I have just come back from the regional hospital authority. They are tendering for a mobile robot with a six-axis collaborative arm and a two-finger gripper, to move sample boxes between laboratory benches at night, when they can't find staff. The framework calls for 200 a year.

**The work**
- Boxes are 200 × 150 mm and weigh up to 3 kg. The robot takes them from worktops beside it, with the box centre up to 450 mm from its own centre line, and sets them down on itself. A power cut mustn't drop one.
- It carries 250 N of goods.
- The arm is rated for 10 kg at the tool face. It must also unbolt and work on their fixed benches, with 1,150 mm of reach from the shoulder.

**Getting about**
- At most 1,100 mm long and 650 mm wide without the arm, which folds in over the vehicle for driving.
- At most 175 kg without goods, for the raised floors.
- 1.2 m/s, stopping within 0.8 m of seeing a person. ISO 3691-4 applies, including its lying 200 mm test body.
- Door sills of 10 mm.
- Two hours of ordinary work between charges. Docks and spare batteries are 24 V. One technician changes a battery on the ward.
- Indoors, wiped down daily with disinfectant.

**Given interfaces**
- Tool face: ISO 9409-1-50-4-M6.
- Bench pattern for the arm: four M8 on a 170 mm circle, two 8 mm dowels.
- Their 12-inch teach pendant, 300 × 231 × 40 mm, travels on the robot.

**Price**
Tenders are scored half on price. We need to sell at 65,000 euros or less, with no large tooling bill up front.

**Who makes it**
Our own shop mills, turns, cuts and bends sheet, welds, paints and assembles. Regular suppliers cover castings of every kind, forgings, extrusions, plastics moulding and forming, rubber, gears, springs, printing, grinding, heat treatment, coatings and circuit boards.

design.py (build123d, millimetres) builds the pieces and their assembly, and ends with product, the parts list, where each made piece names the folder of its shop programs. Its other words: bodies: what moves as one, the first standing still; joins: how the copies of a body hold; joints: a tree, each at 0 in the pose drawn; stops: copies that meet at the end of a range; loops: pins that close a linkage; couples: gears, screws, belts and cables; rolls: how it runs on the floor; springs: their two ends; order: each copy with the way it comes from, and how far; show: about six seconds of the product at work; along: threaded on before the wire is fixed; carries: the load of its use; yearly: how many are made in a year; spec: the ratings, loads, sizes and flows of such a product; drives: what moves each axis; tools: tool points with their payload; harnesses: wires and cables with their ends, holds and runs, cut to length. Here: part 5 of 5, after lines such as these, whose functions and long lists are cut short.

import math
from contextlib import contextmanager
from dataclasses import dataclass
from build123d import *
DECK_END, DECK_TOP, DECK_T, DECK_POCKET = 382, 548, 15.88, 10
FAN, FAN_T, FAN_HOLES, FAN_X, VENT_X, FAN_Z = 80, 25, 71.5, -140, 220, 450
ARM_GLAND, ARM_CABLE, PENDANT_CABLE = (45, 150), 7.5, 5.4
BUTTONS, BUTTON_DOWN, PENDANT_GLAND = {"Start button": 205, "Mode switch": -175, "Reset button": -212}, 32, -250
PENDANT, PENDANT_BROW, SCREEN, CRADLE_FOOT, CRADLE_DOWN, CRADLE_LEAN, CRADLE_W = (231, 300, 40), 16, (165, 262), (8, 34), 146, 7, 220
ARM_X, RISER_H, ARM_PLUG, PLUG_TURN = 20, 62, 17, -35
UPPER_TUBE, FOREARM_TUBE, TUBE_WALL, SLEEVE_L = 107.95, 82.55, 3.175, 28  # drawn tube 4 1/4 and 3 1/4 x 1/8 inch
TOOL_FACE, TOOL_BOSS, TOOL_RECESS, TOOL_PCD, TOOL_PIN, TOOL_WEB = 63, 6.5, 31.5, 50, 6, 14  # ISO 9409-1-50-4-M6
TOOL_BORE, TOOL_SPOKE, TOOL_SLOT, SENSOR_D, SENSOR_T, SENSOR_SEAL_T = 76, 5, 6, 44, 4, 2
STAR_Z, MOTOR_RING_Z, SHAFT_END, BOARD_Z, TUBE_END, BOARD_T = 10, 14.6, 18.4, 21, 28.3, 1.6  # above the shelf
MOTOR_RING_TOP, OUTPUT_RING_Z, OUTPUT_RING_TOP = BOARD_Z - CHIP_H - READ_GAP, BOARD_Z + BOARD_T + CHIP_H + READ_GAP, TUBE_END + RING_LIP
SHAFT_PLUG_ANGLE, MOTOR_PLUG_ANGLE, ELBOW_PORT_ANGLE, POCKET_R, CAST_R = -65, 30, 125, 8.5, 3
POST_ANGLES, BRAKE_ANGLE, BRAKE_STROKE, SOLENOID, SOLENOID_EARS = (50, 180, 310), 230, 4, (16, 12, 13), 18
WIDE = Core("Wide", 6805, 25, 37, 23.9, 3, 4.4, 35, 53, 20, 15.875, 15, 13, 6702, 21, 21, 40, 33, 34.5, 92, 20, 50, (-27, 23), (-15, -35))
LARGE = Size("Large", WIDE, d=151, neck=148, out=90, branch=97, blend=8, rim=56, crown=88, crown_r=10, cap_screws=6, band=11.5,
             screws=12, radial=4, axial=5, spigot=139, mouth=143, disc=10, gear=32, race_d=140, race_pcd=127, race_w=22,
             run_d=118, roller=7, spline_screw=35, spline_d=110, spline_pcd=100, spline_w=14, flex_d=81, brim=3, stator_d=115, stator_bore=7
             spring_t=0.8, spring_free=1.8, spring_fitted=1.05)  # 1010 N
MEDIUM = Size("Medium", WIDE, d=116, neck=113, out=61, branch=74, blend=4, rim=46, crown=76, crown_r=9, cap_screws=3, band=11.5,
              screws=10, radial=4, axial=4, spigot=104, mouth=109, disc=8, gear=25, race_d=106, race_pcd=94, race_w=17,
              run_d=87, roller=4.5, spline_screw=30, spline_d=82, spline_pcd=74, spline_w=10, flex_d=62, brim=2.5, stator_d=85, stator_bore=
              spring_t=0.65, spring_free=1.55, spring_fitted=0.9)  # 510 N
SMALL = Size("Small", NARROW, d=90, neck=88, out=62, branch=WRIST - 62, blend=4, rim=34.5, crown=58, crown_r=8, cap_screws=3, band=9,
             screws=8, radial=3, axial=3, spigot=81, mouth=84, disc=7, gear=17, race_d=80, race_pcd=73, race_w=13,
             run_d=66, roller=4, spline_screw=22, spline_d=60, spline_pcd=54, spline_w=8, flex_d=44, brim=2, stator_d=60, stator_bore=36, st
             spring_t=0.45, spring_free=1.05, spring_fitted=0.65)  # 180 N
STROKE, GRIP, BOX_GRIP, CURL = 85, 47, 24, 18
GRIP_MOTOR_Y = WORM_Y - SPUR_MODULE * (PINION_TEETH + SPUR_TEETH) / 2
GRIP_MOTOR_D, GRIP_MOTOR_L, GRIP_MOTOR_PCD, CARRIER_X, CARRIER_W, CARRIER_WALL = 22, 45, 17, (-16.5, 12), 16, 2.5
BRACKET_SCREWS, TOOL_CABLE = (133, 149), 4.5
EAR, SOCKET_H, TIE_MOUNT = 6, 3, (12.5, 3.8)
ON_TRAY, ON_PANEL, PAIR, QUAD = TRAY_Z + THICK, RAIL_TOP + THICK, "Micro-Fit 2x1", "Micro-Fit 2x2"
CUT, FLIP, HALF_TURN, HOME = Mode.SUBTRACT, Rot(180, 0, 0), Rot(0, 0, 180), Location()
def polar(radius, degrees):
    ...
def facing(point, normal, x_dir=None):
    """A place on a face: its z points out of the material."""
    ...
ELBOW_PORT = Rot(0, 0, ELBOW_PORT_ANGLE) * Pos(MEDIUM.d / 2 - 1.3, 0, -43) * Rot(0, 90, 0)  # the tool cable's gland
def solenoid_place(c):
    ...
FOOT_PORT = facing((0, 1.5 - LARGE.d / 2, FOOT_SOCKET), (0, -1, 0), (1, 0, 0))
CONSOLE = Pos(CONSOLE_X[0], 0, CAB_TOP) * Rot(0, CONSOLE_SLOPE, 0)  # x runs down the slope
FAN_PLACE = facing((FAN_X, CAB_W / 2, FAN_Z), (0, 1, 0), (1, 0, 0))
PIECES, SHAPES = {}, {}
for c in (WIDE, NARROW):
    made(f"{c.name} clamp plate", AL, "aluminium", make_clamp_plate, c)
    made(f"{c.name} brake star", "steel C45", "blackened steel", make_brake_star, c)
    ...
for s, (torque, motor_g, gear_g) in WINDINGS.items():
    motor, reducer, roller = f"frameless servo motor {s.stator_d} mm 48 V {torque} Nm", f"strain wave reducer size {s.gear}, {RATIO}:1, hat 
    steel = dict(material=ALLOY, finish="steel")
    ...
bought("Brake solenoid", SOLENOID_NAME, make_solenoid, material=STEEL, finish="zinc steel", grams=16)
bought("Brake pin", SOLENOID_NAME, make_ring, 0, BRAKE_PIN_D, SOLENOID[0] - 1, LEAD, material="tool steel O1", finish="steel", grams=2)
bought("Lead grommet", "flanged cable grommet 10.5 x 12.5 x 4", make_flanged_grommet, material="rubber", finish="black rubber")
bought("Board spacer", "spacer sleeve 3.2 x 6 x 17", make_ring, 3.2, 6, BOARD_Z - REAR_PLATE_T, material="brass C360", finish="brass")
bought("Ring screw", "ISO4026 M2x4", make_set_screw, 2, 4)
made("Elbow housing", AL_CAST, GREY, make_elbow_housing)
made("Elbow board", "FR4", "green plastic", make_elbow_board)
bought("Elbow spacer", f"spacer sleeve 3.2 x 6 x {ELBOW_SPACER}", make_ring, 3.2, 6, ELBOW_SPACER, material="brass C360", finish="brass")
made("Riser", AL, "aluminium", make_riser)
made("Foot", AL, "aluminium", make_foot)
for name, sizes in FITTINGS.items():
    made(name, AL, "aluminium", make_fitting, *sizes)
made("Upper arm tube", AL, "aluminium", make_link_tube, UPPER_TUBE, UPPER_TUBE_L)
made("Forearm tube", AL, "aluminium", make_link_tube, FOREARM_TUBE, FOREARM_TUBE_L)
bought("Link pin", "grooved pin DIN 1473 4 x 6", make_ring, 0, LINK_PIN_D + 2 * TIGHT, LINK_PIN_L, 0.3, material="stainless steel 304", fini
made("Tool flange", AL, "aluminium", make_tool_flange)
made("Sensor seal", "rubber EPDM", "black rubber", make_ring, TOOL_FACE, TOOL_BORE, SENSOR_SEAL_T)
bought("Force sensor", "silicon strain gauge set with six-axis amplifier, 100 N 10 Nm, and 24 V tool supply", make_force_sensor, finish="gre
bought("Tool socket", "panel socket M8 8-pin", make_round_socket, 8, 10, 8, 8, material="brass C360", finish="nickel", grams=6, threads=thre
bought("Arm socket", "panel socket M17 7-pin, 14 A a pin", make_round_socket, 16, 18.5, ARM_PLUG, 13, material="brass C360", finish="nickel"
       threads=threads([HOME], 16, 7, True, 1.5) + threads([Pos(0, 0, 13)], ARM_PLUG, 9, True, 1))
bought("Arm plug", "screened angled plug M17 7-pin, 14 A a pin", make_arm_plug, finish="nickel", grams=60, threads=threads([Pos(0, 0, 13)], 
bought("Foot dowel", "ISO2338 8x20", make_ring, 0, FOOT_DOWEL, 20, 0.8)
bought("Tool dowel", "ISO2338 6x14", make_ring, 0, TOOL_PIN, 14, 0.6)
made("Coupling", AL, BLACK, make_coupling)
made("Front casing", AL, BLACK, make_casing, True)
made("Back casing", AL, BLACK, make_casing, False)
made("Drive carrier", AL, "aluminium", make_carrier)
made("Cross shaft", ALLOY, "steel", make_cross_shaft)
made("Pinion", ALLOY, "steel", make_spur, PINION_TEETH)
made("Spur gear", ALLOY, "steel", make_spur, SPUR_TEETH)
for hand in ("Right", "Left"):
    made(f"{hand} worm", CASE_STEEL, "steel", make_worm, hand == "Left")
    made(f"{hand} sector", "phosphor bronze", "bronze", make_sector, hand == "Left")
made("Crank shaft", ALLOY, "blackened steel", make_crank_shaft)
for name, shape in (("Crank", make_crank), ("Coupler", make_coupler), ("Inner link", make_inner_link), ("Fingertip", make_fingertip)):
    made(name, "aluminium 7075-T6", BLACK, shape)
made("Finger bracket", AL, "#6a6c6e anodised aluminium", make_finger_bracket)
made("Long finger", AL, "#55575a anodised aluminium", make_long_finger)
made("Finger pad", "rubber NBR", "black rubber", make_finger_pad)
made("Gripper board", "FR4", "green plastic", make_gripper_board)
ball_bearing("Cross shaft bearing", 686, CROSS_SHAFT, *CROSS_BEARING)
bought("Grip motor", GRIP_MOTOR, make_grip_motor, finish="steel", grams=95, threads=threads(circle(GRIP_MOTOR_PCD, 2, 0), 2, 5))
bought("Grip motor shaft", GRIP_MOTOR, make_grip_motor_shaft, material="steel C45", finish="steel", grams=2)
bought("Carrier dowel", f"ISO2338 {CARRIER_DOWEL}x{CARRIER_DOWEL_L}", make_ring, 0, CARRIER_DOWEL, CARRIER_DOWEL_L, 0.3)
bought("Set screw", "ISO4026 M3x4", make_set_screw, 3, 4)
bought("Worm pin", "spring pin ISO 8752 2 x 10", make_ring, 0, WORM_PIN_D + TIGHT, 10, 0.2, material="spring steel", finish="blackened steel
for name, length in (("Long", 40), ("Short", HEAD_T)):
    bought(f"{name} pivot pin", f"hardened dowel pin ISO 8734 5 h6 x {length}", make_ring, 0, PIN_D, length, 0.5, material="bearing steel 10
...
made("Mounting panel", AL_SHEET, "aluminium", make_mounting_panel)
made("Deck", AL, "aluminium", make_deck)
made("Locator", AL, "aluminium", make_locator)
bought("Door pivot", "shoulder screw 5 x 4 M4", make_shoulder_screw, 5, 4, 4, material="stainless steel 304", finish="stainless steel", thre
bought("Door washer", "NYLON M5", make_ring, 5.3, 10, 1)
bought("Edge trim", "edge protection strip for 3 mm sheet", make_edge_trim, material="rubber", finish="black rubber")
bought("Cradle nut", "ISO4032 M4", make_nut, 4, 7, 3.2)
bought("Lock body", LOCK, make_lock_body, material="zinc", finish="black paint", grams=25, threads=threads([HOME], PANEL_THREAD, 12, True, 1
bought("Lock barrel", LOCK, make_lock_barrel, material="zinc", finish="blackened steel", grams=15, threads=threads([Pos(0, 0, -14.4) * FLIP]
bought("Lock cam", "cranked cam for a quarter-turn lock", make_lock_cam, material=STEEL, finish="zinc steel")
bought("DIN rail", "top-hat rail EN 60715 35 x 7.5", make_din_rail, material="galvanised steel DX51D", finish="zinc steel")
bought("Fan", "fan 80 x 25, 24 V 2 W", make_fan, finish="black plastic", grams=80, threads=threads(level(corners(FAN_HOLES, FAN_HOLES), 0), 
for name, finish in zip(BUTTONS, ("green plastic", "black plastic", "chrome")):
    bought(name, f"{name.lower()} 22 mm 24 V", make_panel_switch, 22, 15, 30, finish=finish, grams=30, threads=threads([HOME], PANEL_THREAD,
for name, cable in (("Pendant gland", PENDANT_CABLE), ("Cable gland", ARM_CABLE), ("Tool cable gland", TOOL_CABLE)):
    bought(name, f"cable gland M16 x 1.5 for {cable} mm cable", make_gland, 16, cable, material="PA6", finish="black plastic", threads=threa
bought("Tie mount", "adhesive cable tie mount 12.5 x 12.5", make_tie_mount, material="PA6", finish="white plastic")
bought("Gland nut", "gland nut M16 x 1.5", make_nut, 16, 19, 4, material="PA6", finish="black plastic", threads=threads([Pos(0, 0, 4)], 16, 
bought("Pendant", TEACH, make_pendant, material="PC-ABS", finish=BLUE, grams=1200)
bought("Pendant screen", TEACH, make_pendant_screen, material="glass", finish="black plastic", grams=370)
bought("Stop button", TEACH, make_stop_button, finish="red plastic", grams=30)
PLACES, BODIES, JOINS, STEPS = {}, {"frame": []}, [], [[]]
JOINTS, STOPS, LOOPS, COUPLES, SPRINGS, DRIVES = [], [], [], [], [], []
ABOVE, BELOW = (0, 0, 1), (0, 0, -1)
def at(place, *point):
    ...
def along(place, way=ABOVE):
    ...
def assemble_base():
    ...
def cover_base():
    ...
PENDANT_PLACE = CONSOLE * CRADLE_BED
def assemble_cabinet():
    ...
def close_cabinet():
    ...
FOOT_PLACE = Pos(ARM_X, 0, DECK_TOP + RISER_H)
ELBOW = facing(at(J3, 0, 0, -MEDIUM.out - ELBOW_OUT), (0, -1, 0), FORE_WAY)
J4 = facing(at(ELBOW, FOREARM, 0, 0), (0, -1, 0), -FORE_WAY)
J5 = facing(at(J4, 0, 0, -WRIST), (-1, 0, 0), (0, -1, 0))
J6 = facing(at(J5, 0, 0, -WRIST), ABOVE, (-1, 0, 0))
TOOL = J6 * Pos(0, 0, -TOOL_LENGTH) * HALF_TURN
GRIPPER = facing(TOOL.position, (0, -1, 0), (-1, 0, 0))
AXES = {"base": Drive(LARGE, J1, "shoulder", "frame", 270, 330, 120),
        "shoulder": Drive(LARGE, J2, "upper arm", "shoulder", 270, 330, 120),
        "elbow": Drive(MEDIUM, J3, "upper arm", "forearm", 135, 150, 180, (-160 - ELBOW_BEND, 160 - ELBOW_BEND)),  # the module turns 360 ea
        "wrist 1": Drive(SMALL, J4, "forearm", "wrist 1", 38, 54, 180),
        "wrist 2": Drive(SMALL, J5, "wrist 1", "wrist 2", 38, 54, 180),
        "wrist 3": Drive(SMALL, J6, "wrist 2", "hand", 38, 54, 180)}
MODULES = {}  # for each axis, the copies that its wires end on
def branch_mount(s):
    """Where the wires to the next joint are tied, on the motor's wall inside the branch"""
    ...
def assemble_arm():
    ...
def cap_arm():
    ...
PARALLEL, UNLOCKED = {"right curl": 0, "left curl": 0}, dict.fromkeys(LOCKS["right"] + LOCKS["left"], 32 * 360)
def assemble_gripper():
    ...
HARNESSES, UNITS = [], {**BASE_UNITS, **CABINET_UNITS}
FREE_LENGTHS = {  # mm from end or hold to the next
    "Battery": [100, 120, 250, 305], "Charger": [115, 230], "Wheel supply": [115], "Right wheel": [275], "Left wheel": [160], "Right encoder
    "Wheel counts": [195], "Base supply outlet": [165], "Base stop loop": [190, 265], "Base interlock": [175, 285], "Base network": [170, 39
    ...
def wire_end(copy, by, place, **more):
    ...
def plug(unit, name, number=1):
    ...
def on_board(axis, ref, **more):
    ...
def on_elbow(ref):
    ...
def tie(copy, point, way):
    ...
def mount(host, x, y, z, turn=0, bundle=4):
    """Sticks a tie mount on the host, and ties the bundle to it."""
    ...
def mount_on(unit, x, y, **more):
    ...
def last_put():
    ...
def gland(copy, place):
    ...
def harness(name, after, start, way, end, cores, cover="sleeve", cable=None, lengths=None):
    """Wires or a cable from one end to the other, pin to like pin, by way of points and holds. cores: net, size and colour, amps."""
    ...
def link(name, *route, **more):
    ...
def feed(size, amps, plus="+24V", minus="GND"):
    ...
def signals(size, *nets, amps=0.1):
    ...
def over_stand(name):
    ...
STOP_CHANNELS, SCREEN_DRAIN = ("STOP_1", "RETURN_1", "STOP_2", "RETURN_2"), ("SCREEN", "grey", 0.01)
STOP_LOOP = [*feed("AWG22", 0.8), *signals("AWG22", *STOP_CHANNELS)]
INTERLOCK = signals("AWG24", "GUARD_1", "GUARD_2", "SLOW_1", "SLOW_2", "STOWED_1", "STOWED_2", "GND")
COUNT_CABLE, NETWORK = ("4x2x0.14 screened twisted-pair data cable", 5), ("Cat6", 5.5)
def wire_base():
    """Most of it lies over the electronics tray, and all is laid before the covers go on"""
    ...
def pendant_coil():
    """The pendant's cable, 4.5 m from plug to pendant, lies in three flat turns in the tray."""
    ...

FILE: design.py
def wire_cabinet():
    """Four plugs in the hatch are all that joins the cabinet's wiring to the base's."""
    control, relay, motors, stop = "Arm controller", "Safety relay", feed("AWG14 silicone", 13, "+48V"), signals("AWG22", *STOP_CHANNELS)
    link("Cabinet supply", over_stand("Supply socket"), [(156, -35, 420), (122, -48, 470)], plug("Converter", "in"), feed("AWG8 silicone", 32))
    link("Logic supply", plug("Converter", "logic"), [(5, -110, 457)], plug(control, "logic"), feed("AWG20", 1, "+48V"))
    link("Contactor supply", plug("Converter", "out"), [(110, 10, 465), (205, 55, 485)], plug("Contactor", "in"), motors)
    link("Contactor bridge", plug("Contactor", "out"), [(200, 98, 510)], plug("Contactor", "in", 2), motors)
    link("Motor supply", plug("Contactor", "out", 2), [(145, 112, 485), (20, 62, 468)], plug(control, "motors"), motors)
    link("Stop loop", over_stand("Stop socket"), [(205, -25, 392), (240, -5, 385), mount("Mounting panel", 248, 35, ON_PANEL, 90, 5.5), (260, 110, 450), (245, 155, 490)], plug(relay, "loop"), STOP_LOOP)
    link("Arm interlock", over_stand("Interlock socket"), [(175, 8, 430), (100, 22, 478)], plug(control, "guard"), INTERLOCK)
    link("Arm stop", plug(relay, "arm"), [(135, 160, 495), (20, 112, 480)], plug(control, "stop"), stop)
    for number, way in ((1, [(186, 180, 495), (188, 110, 490)]), (2, [(200, 157, 478)])):
        link(f"Contactor {number}", plug(relay, f"coil {number}"), way, plug("Contactor", "coil", number), feed("AWG22", 0.3, f"COIL_{number}") + signals("AWG22", "MIRROR_1", "MIRROR_2"))
    link("Arm network", over_stand("Network socket"), [(145, 0, 425), (90, 4, 452), (20, -15, 448)], plug(control, "net"), [], cable=NETWORK)
    link("Fan", plug(control, "fan"), [(-35, 228, 460)], wire_end("Fan-1", "lead", FAN_PLACE * facing((FAN / 2, 0, -FAN_T / 2), (1, 0, 0))), feed("AWG26", 0.1), cover="twisted")
    backs = {name: wire_end(f"{name}-1", "solder", CONSOLE * Pos(BUTTON_DOWN, y, -30) * FLIP, pitch=8) for name, y in BUTTONS.items()}
    ends, fork = {"a": plug(control, "buttons"), "relay": plug(relay, "reset"), **backs}, mount("Mounting panel", 235, -115, ON_PANEL, bundle=5)
    trunk, *branches = FREE_LENGTHS["Buttons"]
    pairs = zip(BUTTONS, (("a", 0), ("a", 2), ("relay", 0)), ("white", "blue", "orange"))
    HARNESSES.append({"name": "Buttons", "after": last_put(), "ends": ends, "holds": {"fork": fork},
                      "runs": [{"via": ["a", trunk, "fork"], "cover": "sleeve"}, *({"via": ["fork", length, name], "cover": "twisted"} for length, name in zip(branches, [*BUTTONS, "relay"]))],
                      "wires": [[f"{name.split()[0].upper()}_{pin}", f"{end}.{first + pin}", f"{name}.{pin}", f"AWG24 {colour}", 0.02] for name, (end, first), colour in pairs for pin in (1, 2)]})
    harness("Pendant cable", "Pendant-1", {**plug(control, "pendant"), "fitted_in_place": True},
            [mount_on("Converter", 75, -185, bundle=7), (220, -230, 415), (350, -250, 440), gland("Pendant gland-1", PLACES["Pendant gland"][0]),
             (475, -250, 492), (505, -250, 435), (522, -235, 375), *pendant_coil(), (480, 170, 390), (512, 130, 398)],
            wire_end("Pendant-1", "lead", PENDANT_PLACE * facing((0, CRADLE_W / 2 + 12, PENDANT[2] / 2), (1, 0, 0))), [*feed("", 0.6), *signals("", "DATA_A", "DATA_B", *STOP_CHANNELS), SCREEN_DRAIN],
            cable=("4x2x0.14 screened twisted-pair robot cable", PENDANT_CABLE))
    plug_end = FOOT_PLACE * FOOT_PORT * Rot(0, 0, PLUG_TURN) * facing((0, -24, 33), (0, -1, 0))
    half, (*bus, drain) = feed("", 6.5, "+48V"), ((net, f"{colour} 0.25 mm2", amps) for net, colour, amps in [*signals("", "BUS_A", "BUS_B"), SCREEN_DRAIN])
    harness("Arm cable", "Arm plug-1", {**plug(control, "arm"), "fitted_in_place": True},
            [(20, 150, 435), gland("Cable gland-1", Pos(*ARM_GLAND, DECK_TOP)), (75, 120, 595), (120, 45, 570), (115, -60, 553), (60, -160, 553), (0, -170, 562), (-22, -125, 610)],
            wire_end("Arm socket-1", "M17 7", plug_end, drawn="Arm plug-1"), [*half, *bus, *half, drain],
            cable=("4x1 + 2x0.25 hybrid silicone cable, the pair twisted and screened", ARM_CABLE))


def plug_top(s):
    return s.shelf + BOARD_Z + BOARD_T + 16.5


def down_shaft(axis):
    """From the board's J1 over into the cable tube, and out at the output flange."""
    s, frame = AXES[axis].size, AXES[axis].frame
    return [at(frame, *polar(s.core.plug_pcd / 4, SHAFT_PLUG_ANGLE), plug_top(s) + 9), at(frame, 0, 0, s.shelf + OUTPUT_RING_TOP), at(frame, 0, 0, -s.out)]


def down_branch(axis):
    """From the board's J2 over its edge, and down outside the motor's wall; the upper arm's wires are tied there."""
    s, frame = AXES[axis].size, AXES[axis].frame
    board, place = s.shelf + BOARD_Z + BOARD_T, frame * branch_mount(s)
    way = [at(frame, s.core.plug_pcd / 2 + 7.5, 0, plug_top(s) + 6), at(frame, s.room / 2 - 2.5, 0, min(board + 12, (board + s.spigot / 2) / 2))]
    if MODULES[axis]["mount"]:
        return [*way, tie(MODULES[axis]["mount"], at(place, 0, 0, TIE_MOUNT[1] + 3.3), along(place, (1, 0, 0)))]
    return [*way, at(frame, s.room / 4 + s.branch / 2 - 2, 0, s.shelf + 6)]


def tool_cores(size):
    return [*feed(size, 1), *signals(size, "BUS_A", "BUS_B")]


def wire_arm():
    """Supply and bus go from board to board through the hollow shafts as twisted pairs of fine silicone wire; a screen or jacket would not bear the joints' full turns"""
    for axis, drive in AXES.items():
        s, c, shelf, module = drive.size, drive.size.core, drive.frame * Pos(0, 0, drive.size.shelf), MODULES[axis]
        size, amps = {LARGE: ("AWG16", 15), MEDIUM: ("AWG16", 11), SMALL: ("AWG22", 2.9)}[s]
        notch, over = c.board_d / 2 - 3, [] if c is WIDE else [at(shelf, c.motor_plug[0] / 2, 23, BOARD_Z + 22)]
        harness(f"{axis.capitalize()} motor", module["last"], wire_end(module["stator"], "lead", shelf * Pos(0, s.lead_r, -1)), [at(shelf, 0, notch, BOARD_Z), *over],
                on_board(axis, "J3", fitted_in_place=True), signals(f"{size} silicone", *"UVW", amps=amps), None, lengths=f"{s.name} motor")
        harness(f"{axis.capitalize()} brake", module["last"], wire_end(module["solenoid"], "lead", shelf * solenoid_place(c) * facing((SOLENOID[0] - 4, SOLENOID[1] / 2, 9), (0, 1, 0))),
                [at(shelf, 0, -notch, BOARD_Z), at(shelf, c.brake_plug[0] / 2, (c.brake_plug[1] - notch) / 2, BOARD_Z + 17)], on_board(axis, "J4"),
                feed("AWG26 silicone", 0.07, "+48V", "BRAKE"), None, lengths=f"{c.name} brake")

    def chain(name, after, start, way, end, size, amps, pairs=1):
        supply = feed(f"{size} silicone", amps / pairs, "+48V")
        harness(name, after, start, way, end, [*supply, *signals("AWG22 silicone", "BUS_A", "BUS_B"), *supply * (pairs - 1)], "twisted")

    shaft, branch = (lambda axis: on_board(axis, "J1", fitted_in_place=True)), (lambda axis: on_board(axis, "J2", fitted_in_place=True))
    chain("Base link", "@base module", shaft("base"), [*down_shaft("base"), at(FOOT_PLACE, 0, 10, 45), at(FOOT_PLACE, 0, -20, 30)],
          wire_end("Arm socket-1", "lead", FOOT_PLACE * FOOT_PORT * Pos(0, 0, -7) * FLIP), "AWG18", 13, 2)
    chain("Shoulder link", "@shoulder module", branch("base"), down_branch("base") + down_shaft("shoulder")[::-1], shaft("shoulder"), "AWG18", 13, 2)
    in_tube = [at(AXES[axis].frame, x, 0, z) for axis, x, z in (("shoulder", 90, -14), ("shoulder", 150, -8), ("shoulder", 300, 10), ("elbow", 140, -6), ("elbow", 75, -8))]
    chain("Upper arm link", "@elbow module", branch("shoulder"), down_branch("shoulder") + in_tube + down_branch("elbow")[::-1], branch("elbow"), "AWG18", 13, 2)
    chain("Elbow link", "Elbow board-1", shaft("elbow"), [*down_shaft("elbow"), at(ELBOW, 0, 8, -30), at(ELBOW, 0, -5, -15)], on_elbow("J1"), "AWG18", 10, 2)
    chain("Forearm link", "@wrist 1 module", on_elbow("J2"), [at(ELBOW, 40, -15, -10), *down_branch("wrist 1")[::-1]], branch("wrist 1"), "AWG18", 10)
    HARNESSES[-1]["wires"][0][0] = "WRISTS>+48V"
    for inner, outer in (("wrist 1", "wrist 2"), ("wrist 2", "wrist 3")):
        chain(f"{inner.capitalize()} link", f"@{outer} module", shaft(inner), down_shaft(inner) + down_branch(outer)[::-1], branch(outer), "AWG20", 7.5)
    chain("Sensor link", "@tool flange", shaft("wrist 3"), [*down_shaft("wrist 3"), at(TOOL, 16, -8, TOOL_WEB + 9), at(TOOL, 12, -24, TOOL_WEB + 9)],
          wire_end("Force sensor-1", "lead", TOOL * facing((-12, -12, TOOL_WEB + SENSOR_T), (1, -1, 1))), "AWG20", 0.8)
    harness("Tool socket", "Tool socket-1", wire_end("Force sensor-1", "solder", TOOL * facing((0, 12, TOOL_WEB + SENSOR_T), (0, 1, 0.3), (1, 0, 0)), pitch=1.3), [],
            wire_end("Tool socket-1", "lead", TOOL * facing((0, SMALL.neck / 2 - 8, TOOL_WEB + 2), (0, -1, 0), (1, 0, 0))), [*feed("AWG28 PTFE", 1), *signals("AWG28 PTFE", "TOOL_A", "TOOL_B")], None)


def wire_gripper():
    leads = [*sorted(signals("AWG28 PTFE", *"UVW", amps=0.8) * 2), *signals("AWG30 PTFE", "+3V3", "GND", "HALL_1", "HALL_2", "HALL_3")]
    y, z = polar(GRIP_MOTOR_D / 2, 135)
    harness("Grip motor", "@grip drive", wire_end("Grip motor-1", "lead", GRIPPER * facing((-28, GRIP_MOTOR_Y + y, z), (1, -0.15, 0.3))),
            [at(GRIPPER, -14, 20, 11), at(GRIPPER, 0, 21, 15), at(GRIPPER, 3, 28, 16), at(GRIPPER, -9, 28, 15), at(GRIPPER, -8, 34, 13)],
            {"board": "Gripper board-1", "ref": "J2"}, leads, None)

    # The tool cable is strapped on outside the forearm and the wrists, with a loop for each wrist's full turn
    def strap(copy, frame, d, angle, z, way):
        return {"by": "tape", "on": copy, "at": at(frame, *polar((d + TOOL_CABLE) / 2 + 0.2, angle), z), "along": along(frame * Rot(0, 0, angle), way)}

    # Wrist 2's loop hangs behind the hand, long enough for a full turn each way
    port, fore = PLACES["Grommet"][0], ELBOW * Rot(0, 90, 0)
    way = [gland("Tool cable gland-1", ELBOW * ELBOW_PORT), at(ELBOW, -25, 100, -50), at(ELBOW, 45, 75, -66), at(ELBOW, 120, 5, -60), strap("Forearm tube-1", fore, FOREARM_TUBE, -80, 235, ABOVE),
           at(ELBOW, 335, -68, -10), strap("Forearm tube-1", fore, FOREARM_TUBE, -30, 420, (0, 0.7, 1)),
           at(J4, 120, -30, -110), at(J4, 110, -35, -230), at(J4, 40, -20, -250), strap("Small housing-2", J5, SMALL.d, 165, 8, (0, -1.1, -1)),
           strap("Small housing-2", J5, SMALL.d, 165, -26, (0, 1.1, -1)),
           at(J6, 65, -85, -30), at(J6, 95, -200, -10), at(J6, 35, -235, -20), at(J6, 30, -115, -50), strap("Small housing-3", J6, SMALL.d, -15, -54, (0, 1, 0)),
           at(J6, 52, 90, -62), at(J6, 68, 145, -92), at(J6, 92, 75, -120), {"by": "Grommet-1", "at": port.position, "along": along(port)}]
    harness("Tool cable", "@gripper", on_elbow("J3"), way, {"by": "strip", "on": "Front casing-1", "at": at(port, 0, 0, -5), "along": along(port, BELOW)}, tool_cores(""), cable=("2x2x0.14 twisted-pair robot cable", TOOL_CABLE))
    HARNESSES[-1]["ends"]["board"] = {"board": "Gripper board-1", "ref": "J1", "fitted_in_place": True, "after": "Gripper board-1"}
    HARNESSES[-1]["runs"].append(["b", 25, "board"])
    HARNESSES[-1]["wires"] = [[net, f"b.{pin}", f"board.{pin}", size, amps] for pin, (net, size, amps) in enumerate(tool_cores("AWG26"), 1)]


for stage in (assemble_base, wire_base, cover_base, assemble_cabinet, wire_cabinet, close_cabinet, assemble_arm, wire_arm, assemble_gripper, wire_gripper, cap_arm):
    stage()


# The arm is stronger than the base is steady, so locked safety settings hold it in. None of them depends on the payload that is entered
# With the casters trailing inward, two of them lift at 141 N m sideways, 205 behind and 284 ahead (155, 227 and 309 with 10 kg); sideways it goes over at 245 (259).
# The moment is read from the joints' currents and capped at three quarters of that lift. The planes back this up: inside them 10 kg at rest give
# about 127, 173 and 240 N m at worst. If the power fails, the brakes hand the arm's momentum to the base: about 2 J, where it takes 10 J to tip it.
TILT_MOMENT = {"sideways": 105, "behind": 155, "ahead": 210}  # N m about the base's middle, with acceleration and braking
SAFE_PLANES = {"sideways": 500, "behind": 900, "ahead": 1000}  # mm from the base's middle, for elbow, wrist and load
MOMENTUM, SWING_TORQUE = 15, 60  # kg m/s; N m about z, where the braked tyres hold 72
OVER_BOX, AT_BOX, OVER_NEST, IN_NEST = (-84, 23.6, 7.4, 0, -6), (-84, 40, 24.6, 0, -6), (126.2, 0.6, 17.2, 0, 53.8), (126.2, 3.1, 28.7, 0, 53.8)


def move(seconds, joints):
    return {"move": {**joints, **PARALLEL}, "seconds": seconds}


def arm_move(seconds, base, shoulder, elbow, wrist_2, wrist_3):
    """Wrist 1 keeps the tool pointing down."""
    return move(seconds, dict(zip(AXES, (base, shoulder, elbow, shoulder + elbow, wrist_2, wrist_3))))


def copies(piece):
    make, *sizes = SHAPES[piece]
    shape = make(*sizes)
    return [place * shape for place in PLACES[piece]]


if __name__ == "__main__":
    assembly = Compound(children=[
        *copies("Chassis plate"),  # Chassis plate
        *copies("Hanger"),  # Hanger
        *copies("Top post"),  # Top post
        *copies("Chassis wall"),  # Chassis wall
        *copies("Clinch nut"),  # Clinch nut
        *copies("Caster plate"),  # Caster plate
        *copies("Caster fork"),  # Caster fork
        *copies("Caster wheel"),  # Caster wheel
        *copies("Axle sleeve"),  # Axle sleeve
        *copies("Button screw M8x55"),  # Button screw M8x55
        *copies("Axle nut"),  # Axle nut

        *copies("Cap screw M8x12"),  # Cap screw M8x12
        *copies("Spring seat"),  # Spring seat
        *copies("Cap screw M10x25"),  # Cap screw M10x25
        *copies("Spring seat nut"),  # Spring seat nut
        *copies("Suspension spring"),  # Suspension spring
        *copies("Swing arm"),  # Swing arm
        *copies("Swing bush"),  # Swing bush
        *copies("Wheel gearmotor"),  # Wheel gearmotor
        *copies("Wheel gearmotor shaft"),  # Wheel gearmotor shaft
        *copies("Cap screw M5x16"),  # Cap screw M5x16
        *copies("Thrust washer"),  # Thrust washer
        *copies("Shoulder screw"),  # Shoulder screw
        *copies("Wheel hub"),  # Wheel hub
        *copies("Tyre"),  # Tyre
        *copies("Hub washer"),  # Hub washer
        *copies("Button screw M5x12"),  # Button screw M5x12
        *copies("Charging contacts"),  # Charging contacts
        *copies("Cap screw M4x10"),  # Cap screw M4x10
        *copies("Isolator"),  # Isolator
        *copies("Panel nut"),  # Panel nut
        *copies("Scanner"),  # Scanner
        *copies("Cap screw M5x10"),  # Cap screw M5x10
        *copies("Side light"),  # Side light
        *copies("End light"),  # End light
        *copies("Wall grommet"),  # Wall grommet
        *copies("Camera bracket"),  # Camera bracket
        *copies("Camera"),  # Camera
        *copies("Cap screw M4x8"),  # Cap screw M4x8
        *copies("Cap screw M4x6"),  # Cap screw M4x6
        *copies("Battery tub"),  # Battery tub
        *copies("Lowering strap"),  # Lowering strap
        *copies("Battery"),  # Battery
        *copies("Plate grommet"),  # Plate grommet
        *copies("Battery strap"),  # Battery strap
        *copies("Battery pad"),  # Battery pad
        *copies("Tray spacer"),  # Tray spacer
        *copies("Button screw M4x35"),  # Button screw M4x35
        *copies("Cover spacer"),  # Cover spacer
        *copies("Electronics tray"),  # Electronics tray
        *copies("Button screw M4x45"),  # Button screw M4x45
        *copies("Power board"),  # Power board
        *copies("Wheel controller"),  # Wheel controller
        *copies("Safety controller"),  # Safety controller
        *copies("Computer"),  # Computer
        *copies("Router"),  # Router
        *copies("Speaker"),  # Speaker
        *copies("Socket stand"),  # Socket stand
        *copies("Supply socket"),  # Supply socket
        *copies("Network socket"),  # Network socket
        *copies("Stop socket"),  # Stop socket
        *copies("Interlock socket"),  # Interlock socket
        *copies("Tie mount"),  # Tie mount
        *copies("Side skirt"),  # Side skirt
        *copies("End cover"),  # End cover
        *copies("Upper shell"),  # Upper shell
        *copies("Cabinet floor"),  # Cabinet floor
        *copies("Frame rail"),  # Frame rail
        *copies("Frame column"),  # Frame column
        *copies("Door side skin"),  # Door side skin
        *copies("Door lug"),  # Door lug
        *copies("Door stop"),  # Door stop
        *copies("Fan side skin"),  # Fan side skin
        *copies("Console"),  # Console
        *copies("Door"),  # Door
        *copies("Lock body"),  # Lock body
        *copies("Lock barrel"),  # Lock barrel
        *copies("Door washer"),  # Door washer
        *copies("Door pivot"),  # Door pivot
        *copies("Lock cam"),  # Lock cam
        *copies("Pendant gland"),  # Pendant gland
        *copies("Cable gland"),  # Cable gland
        *copies("Gland nut"),  # Gland nut
        *copies("Start button"),  # Start button
        *copies("Mode switch"),  # Mode switch
        *copies("Reset button"),  # Reset button
        *copies("Cradle"),  # Cradle
        *copies("Button screw M4x8"),  # Button screw M4x8
        *copies("Cradle nut"),  # Cradle nut
        *copies("Fan"),  # Fan
        *copies("Button screw M4x12"),  # Button screw M4x12
        *copies("Mounting panel"),  # Mounting panel
        *copies("Edge trim"),  # Edge trim
        *copies("DIN rail"),  # DIN rail
        *copies("Button screw M4x6"),  # Button screw M4x6
        *copies("Arm controller"),  # Arm controller
        *copies("Converter"),  # Converter
        *copies("Contactor"),  # Contactor
        *copies("Safety relay"),  # Safety relay
        *copies("Deck"),  # Deck
        *copies("Riser"),  # Riser
        *copies("Cap screw M8x30"),  # Cap screw M8x30
        *copies("Foot dowel"),  # Foot dowel
        *copies("Locator"),  # Locator
        *copies("Countersunk screw M5x16"),  # Countersunk screw M5x16
        *copies("Countersunk screw M8x30"),  # Countersunk screw M8x30
        *copies("Pendant"),  # Pendant
        *copies("Pendant screen"),  # Pendant screen
        *copies("Stop button"),  # Stop button
        *copies("Large housing"),  # Large housing
        *copies("Large stator"),  # Large stator
        *copies("Large rotor shaft"),  # Large rotor shaft
        *copies("Large rotor"),  # Large rotor
        *copies("Wide bearing outer ring"),  # Wide bearing outer ring
        *copies("Wide bearing inner ring"),  # Wide bearing inner ring
        *copies("Wide circlip"),  # Wide circlip
        *copies("Wide clamp plate"),  # Wide clamp plate
        *copies("Countersunk screw M3x12"),  # Countersunk screw M3x12
        *copies("Wide shaft seal"),  # Wide shaft seal
        *copies("Large wave generator"),  # Large wave generator
        *copies("Large circular spline"),  # Large circular spline
        *copies("Large inner race"),  # Large inner race
        *copies("Large outer race"),  # Large outer race
        *copies("Cap screw M5x35"),  # Cap screw M5x35
        *copies("Large flexspline"),  # Large flexspline
        *copies("Large output flange"),  # Large output flange
        *copies("Large cable tube"),  # Large cable tube
        *copies("Large output seal"),  # Large output seal
        *copies("Wide tube seal"),  # Wide tube seal
        *copies("Wide tube bearing outer ring"),  # Wide tube bearing outer ring
        *copies("Wide tube bearing inner ring"),  # Wide tube bearing inner ring
        *copies("Wide brake shim"),  # Wide brake shim
        *copies("Large bearing plate"),  # Large bearing plate
        *copies("Lead grommet"),  # Lead grommet
        *copies("Cap screw M3x10"),  # Cap screw M3x10
        *copies("Wide friction ring"),  # Wide friction ring
        *copies("Wide brake star"),  # Wide brake star
        *copies("Large disc spring"),  # Large disc spring
        *copies("Wide motor encoder ring"),  # Wide motor encoder ring
        *copies("Ring screw"),  # Ring screw
        *copies("Brake solenoid"),  # Brake solenoid
        *copies("Brake pin"),  # Brake pin
        *copies("Cap screw M3x6"),  # Cap screw M3x6
        *copies("Board spacer"),  # Board spacer
        *copies("Wide drive board"),  # Wide drive board
        *copies("Cap screw M3x22"),  # Cap screw M3x22
        *copies("Wide output encoder ring"),  # Wide output encoder ring
        *copies("Wide wire guard"),  # Wide wire guard
        *copies("Large slide ring"),  # Large slide ring
        *copies("Medium housing"),  # Medium housing
        *copies("Medium stator"),  # Medium stator
        *copies("Medium rotor shaft"),  # Medium rotor shaft
        *copies("Medium rotor"),  # Medium rotor
        *copies("Medium wave generator"),  # Medium wave generator
        *copies("Medium circular spline"),  # Medium circular spline
        *copies("Medium inner race"),  # Medium inner race
        *copies("Medium outer race"),  # Medium outer race
        *copies("Cap screw M4x30"),  # Cap screw M4x30
        *copies("Medium flexspline"),  # Medium flexspline
        *copies("Medium output flange"),  # Medium output flange
        *copies("Medium cable tube"),  # Medium cable tube
        *copies("Medium output seal"),  # Medium output seal
        *copies("Cap screw M4x16"),  # Cap screw M4x16
        *copies("Medium bearing plate"),  # Medium bearing plate
        *copies("Medium disc spring"),  # Medium disc spring
        *copies("Medium slide ring"),  # Medium slide ring
        *copies("Small housing"),  # Small housing
        *copies("Small stator"),  # Small stator
        *copies("Small rotor shaft"),  # Small rotor shaft
        *copies("Small rotor"),  # Small rotor
        *copies("Narrow bearing outer ring"),  # Narrow bearing outer ring
        *copies("Narrow bearing inner ring"),  # Narrow bearing inner ring
        *copies("Narrow circlip"),  # Narrow circlip
        *copies("Narrow clamp plate"),  # Narrow clamp plate
        *copies("Narrow shaft seal"),  # Narrow shaft seal
        *copies("Small wave generator"),  # Small wave generator
        *copies("Small circular spline"),  # Small circular spline
        *copies("Small inner race"),  # Small inner race
        *copies("Small outer race"),  # Small outer race
        *copies("Small flexspline"),  # Small flexspline
        *copies("Small output flange"),  # Small output flange
        *copies("Small cable tube"),  # Small cable tube
        *copies("Small output seal"),  # Small output seal
        *copies("Cap screw M3x12"),  # Cap screw M3x12
        *copies("Narrow tube seal"),  # Narrow tube seal
        *copies("Narrow tube bearing outer ring"),  # Narrow tube bearing outer ring
        *copies("Narrow tube bearing inner ring"),  # Narrow tube bearing inner ring
        *copies("Narrow brake shim"),  # Narrow brake shim
        *copies("Small bearing plate"),  # Small bearing plate
        *copies("Narrow friction ring"),  # Narrow friction ring
        *copies("Narrow brake star"),  # Narrow brake star
        *copies("Small disc spring"),  # Small disc spring
        *copies("Narrow motor encoder ring"),  # Narrow motor encoder ring
        *copies("Narrow drive board"),  # Narrow drive board
        *copies("Narrow output encoder ring"),  # Narrow output encoder ring
        *copies("Narrow wire guard"),  # Narrow wire guard
        *copies("Small slide ring"),  # Small slide ring
        *copies("Foot"),  # Foot
        *copies("Cap screw M8x60"),  # Cap screw M8x60
        *copies("Arm socket"),  # Arm socket
        *copies("Arm plug"),  # Arm plug
        *copies("Countersunk screw M4x14"),  # Countersunk screw M4x14
        *copies("Large band"),  # Large band
        *copies("Upper arm tube"),  # Upper arm tube
        *copies("Shoulder fitting"),  # Shoulder fitting
        *copies("Upper elbow fitting"),  # Upper elbow fitting
        *copies("Link pin"),  # Link pin
        *copies("Medium band"),  # Medium band
        *copies("Elbow housing"),  # Elbow housing
        *copies("Elbow spacer"),  # Elbow spacer
        *copies("Elbow board"),  # Elbow board
        *copies("Tool cable gland"),  # Tool cable gland
        *copies("Forearm tube"),  # Forearm tube
        *copies("Lower elbow fitting"),  # Lower elbow fitting
        *copies("Wrist fitting"),  # Wrist fitting
        *copies("Countersunk screw M3x10"),  # Countersunk screw M3x10
        *copies("Small band"),  # Small band
        *copies("Tool flange"),  # Tool flange
        *copies("Force sensor"),  # Force sensor
        *copies("Sensor seal"),  # Sensor seal
        *copies("Tool socket"),  # Tool socket
        *copies("Coupling"),  # Coupling
        *copies("Tool dowel"),  # Tool dowel
        *copies("Cap screw M6x12"),  # Cap screw M6x12
        *copies("Back casing"),  # Back casing
        *copies("Pivot bush"),  # Pivot bush
        *copies("Sector bush"),  # Sector bush
        *copies("Carrier dowel"),  # Carrier dowel
        *copies("Drive carrier"),  # Drive carrier
        *copies("Cross shaft bearing outer ring"),  # Cross shaft bearing outer ring
        *copies("Cross shaft bearing inner ring"),  # Cross shaft bearing inner ring
        *copies("Grip motor"),  # Grip motor
        *copies("Grip motor shaft"),  # Grip motor shaft
        *copies("Countersunk screw M2x6"),  # Countersunk screw M2x6
        *copies("Cross shaft"),  # Cross shaft
        *copies("Spur gear"),  # Spur gear
        *copies("Pinion"),  # Pinion
        *copies("Set screw"),  # Set screw
        *copies("Right worm"),  # Right worm
        *copies("Worm pin"),  # Worm pin
        *copies("Right sector"),  # Right sector
        *copies("Left worm"),  # Left worm
        *copies("Left sector"),  # Left sector
        *copies("Front casing"),  # Front casing
        *copies("Lamp lens"),  # Lamp lens
        *copies("Grommet"),  # Grommet
        *copies("Gripper board"),  # Gripper board
        *copies("Cap screw M2x4"),  # Cap screw M2x4
        *copies("Cap screw M4x20"),  # Cap screw M4x20
        *copies("Crank"),  # Crank
        *copies("Crank shaft"),  # Crank shaft
        *copies("Coupler"),  # Coupler
        *copies("Finger spring"),  # Finger spring
        *copies("Long pivot pin"),  # Long pivot pin
        *copies("Button screw M4x20"),  # Button screw M4x20
        *copies("Inner link"),  # Inner link
        *copies("Fingertip"),  # Fingertip
        *copies("Finger bracket"),  # Finger bracket
        *copies("Countersunk screw M4x18"),  # Countersunk screw M4x18
        *copies("Long finger"),  # Long finger
        *copies("Finger pad"),  # Finger pad
        *copies("Short pivot pin"),  # Short pivot pin
        *copies("Large gasket"),  # Large gasket
        *copies("Large cap"),  # Large cap
        *copies("Button screw M3x12"),  # Button screw M3x12
        *copies("Medium gasket"),  # Medium gasket
        *copies("Medium cap"),  # Medium cap
        *copies("Small gasket"),  # Small gasket
        *copies("Small cap"),  # Small cap
    ])

product = {
    "name": "Cobot arm on mobile robot",
    "yearly": 200,
    "pieces": PIECES,
    "bodies": BODIES,
    "joins": JOINS,
    "joints": JOINTS,
    "stops": STOPS,
    "loops": LOOPS,
    "couples": COUPLES,
    "springs": SPRINGS,
    "drives": DRIVES,
    "tools": [{"on": "Tool flange-1", "at": TOOL.position, "payload_kg": 10,
               "limits": {"planes_mm": SAFE_PLANES, "tilt_newton_metres": TILT_MOMENT, "swing_newton_metres": SWING_TORQUE, "momentum_kg_m_s": MOMENTUM}}],
    "rolls": {"along": [1, 0, 0], "wheels": [["right wheel", "Tyre-1"], ["left wheel", "Tyre-2"], *[[f"caster wheel {k}", f"Caster wheel-{k}"] for k in (1, 2, 3, 4)]]},
    "harnesses": HARNESSES,
    "order": STEPS[0],
    "show": [move(1, {"roll": 400, "grip": 0}),
             arm_move(1.2, *OVER_BOX), arm_move(0.5, *AT_BOX), move(0.4, {"grip": BOX_GRIP}), arm_move(0.5, *OVER_BOX),  # takes a box from beside the robot
             arm_move(1.4, 25, 25, -35, 20, 10),
             arm_move(1.3, *OVER_NEST), arm_move(0.5, *IN_NEST), move(0.4, {"grip": 0}), arm_move(0.5, *OVER_NEST)],  # sets it in the nest on the deck
    "carries": [{"on": ["Deck-1"], "newtons": 250}],
    "spec": {"grams": 140000,  # an estimate: base 68 kg, filled cabinet 37 kg, arm 33.5 kg, gripper 1.5 kg
             "volts": 24, "mates": [["Tool flange-1", "PCD 50"], ["Foot-1", "PCD 170"]]},
}
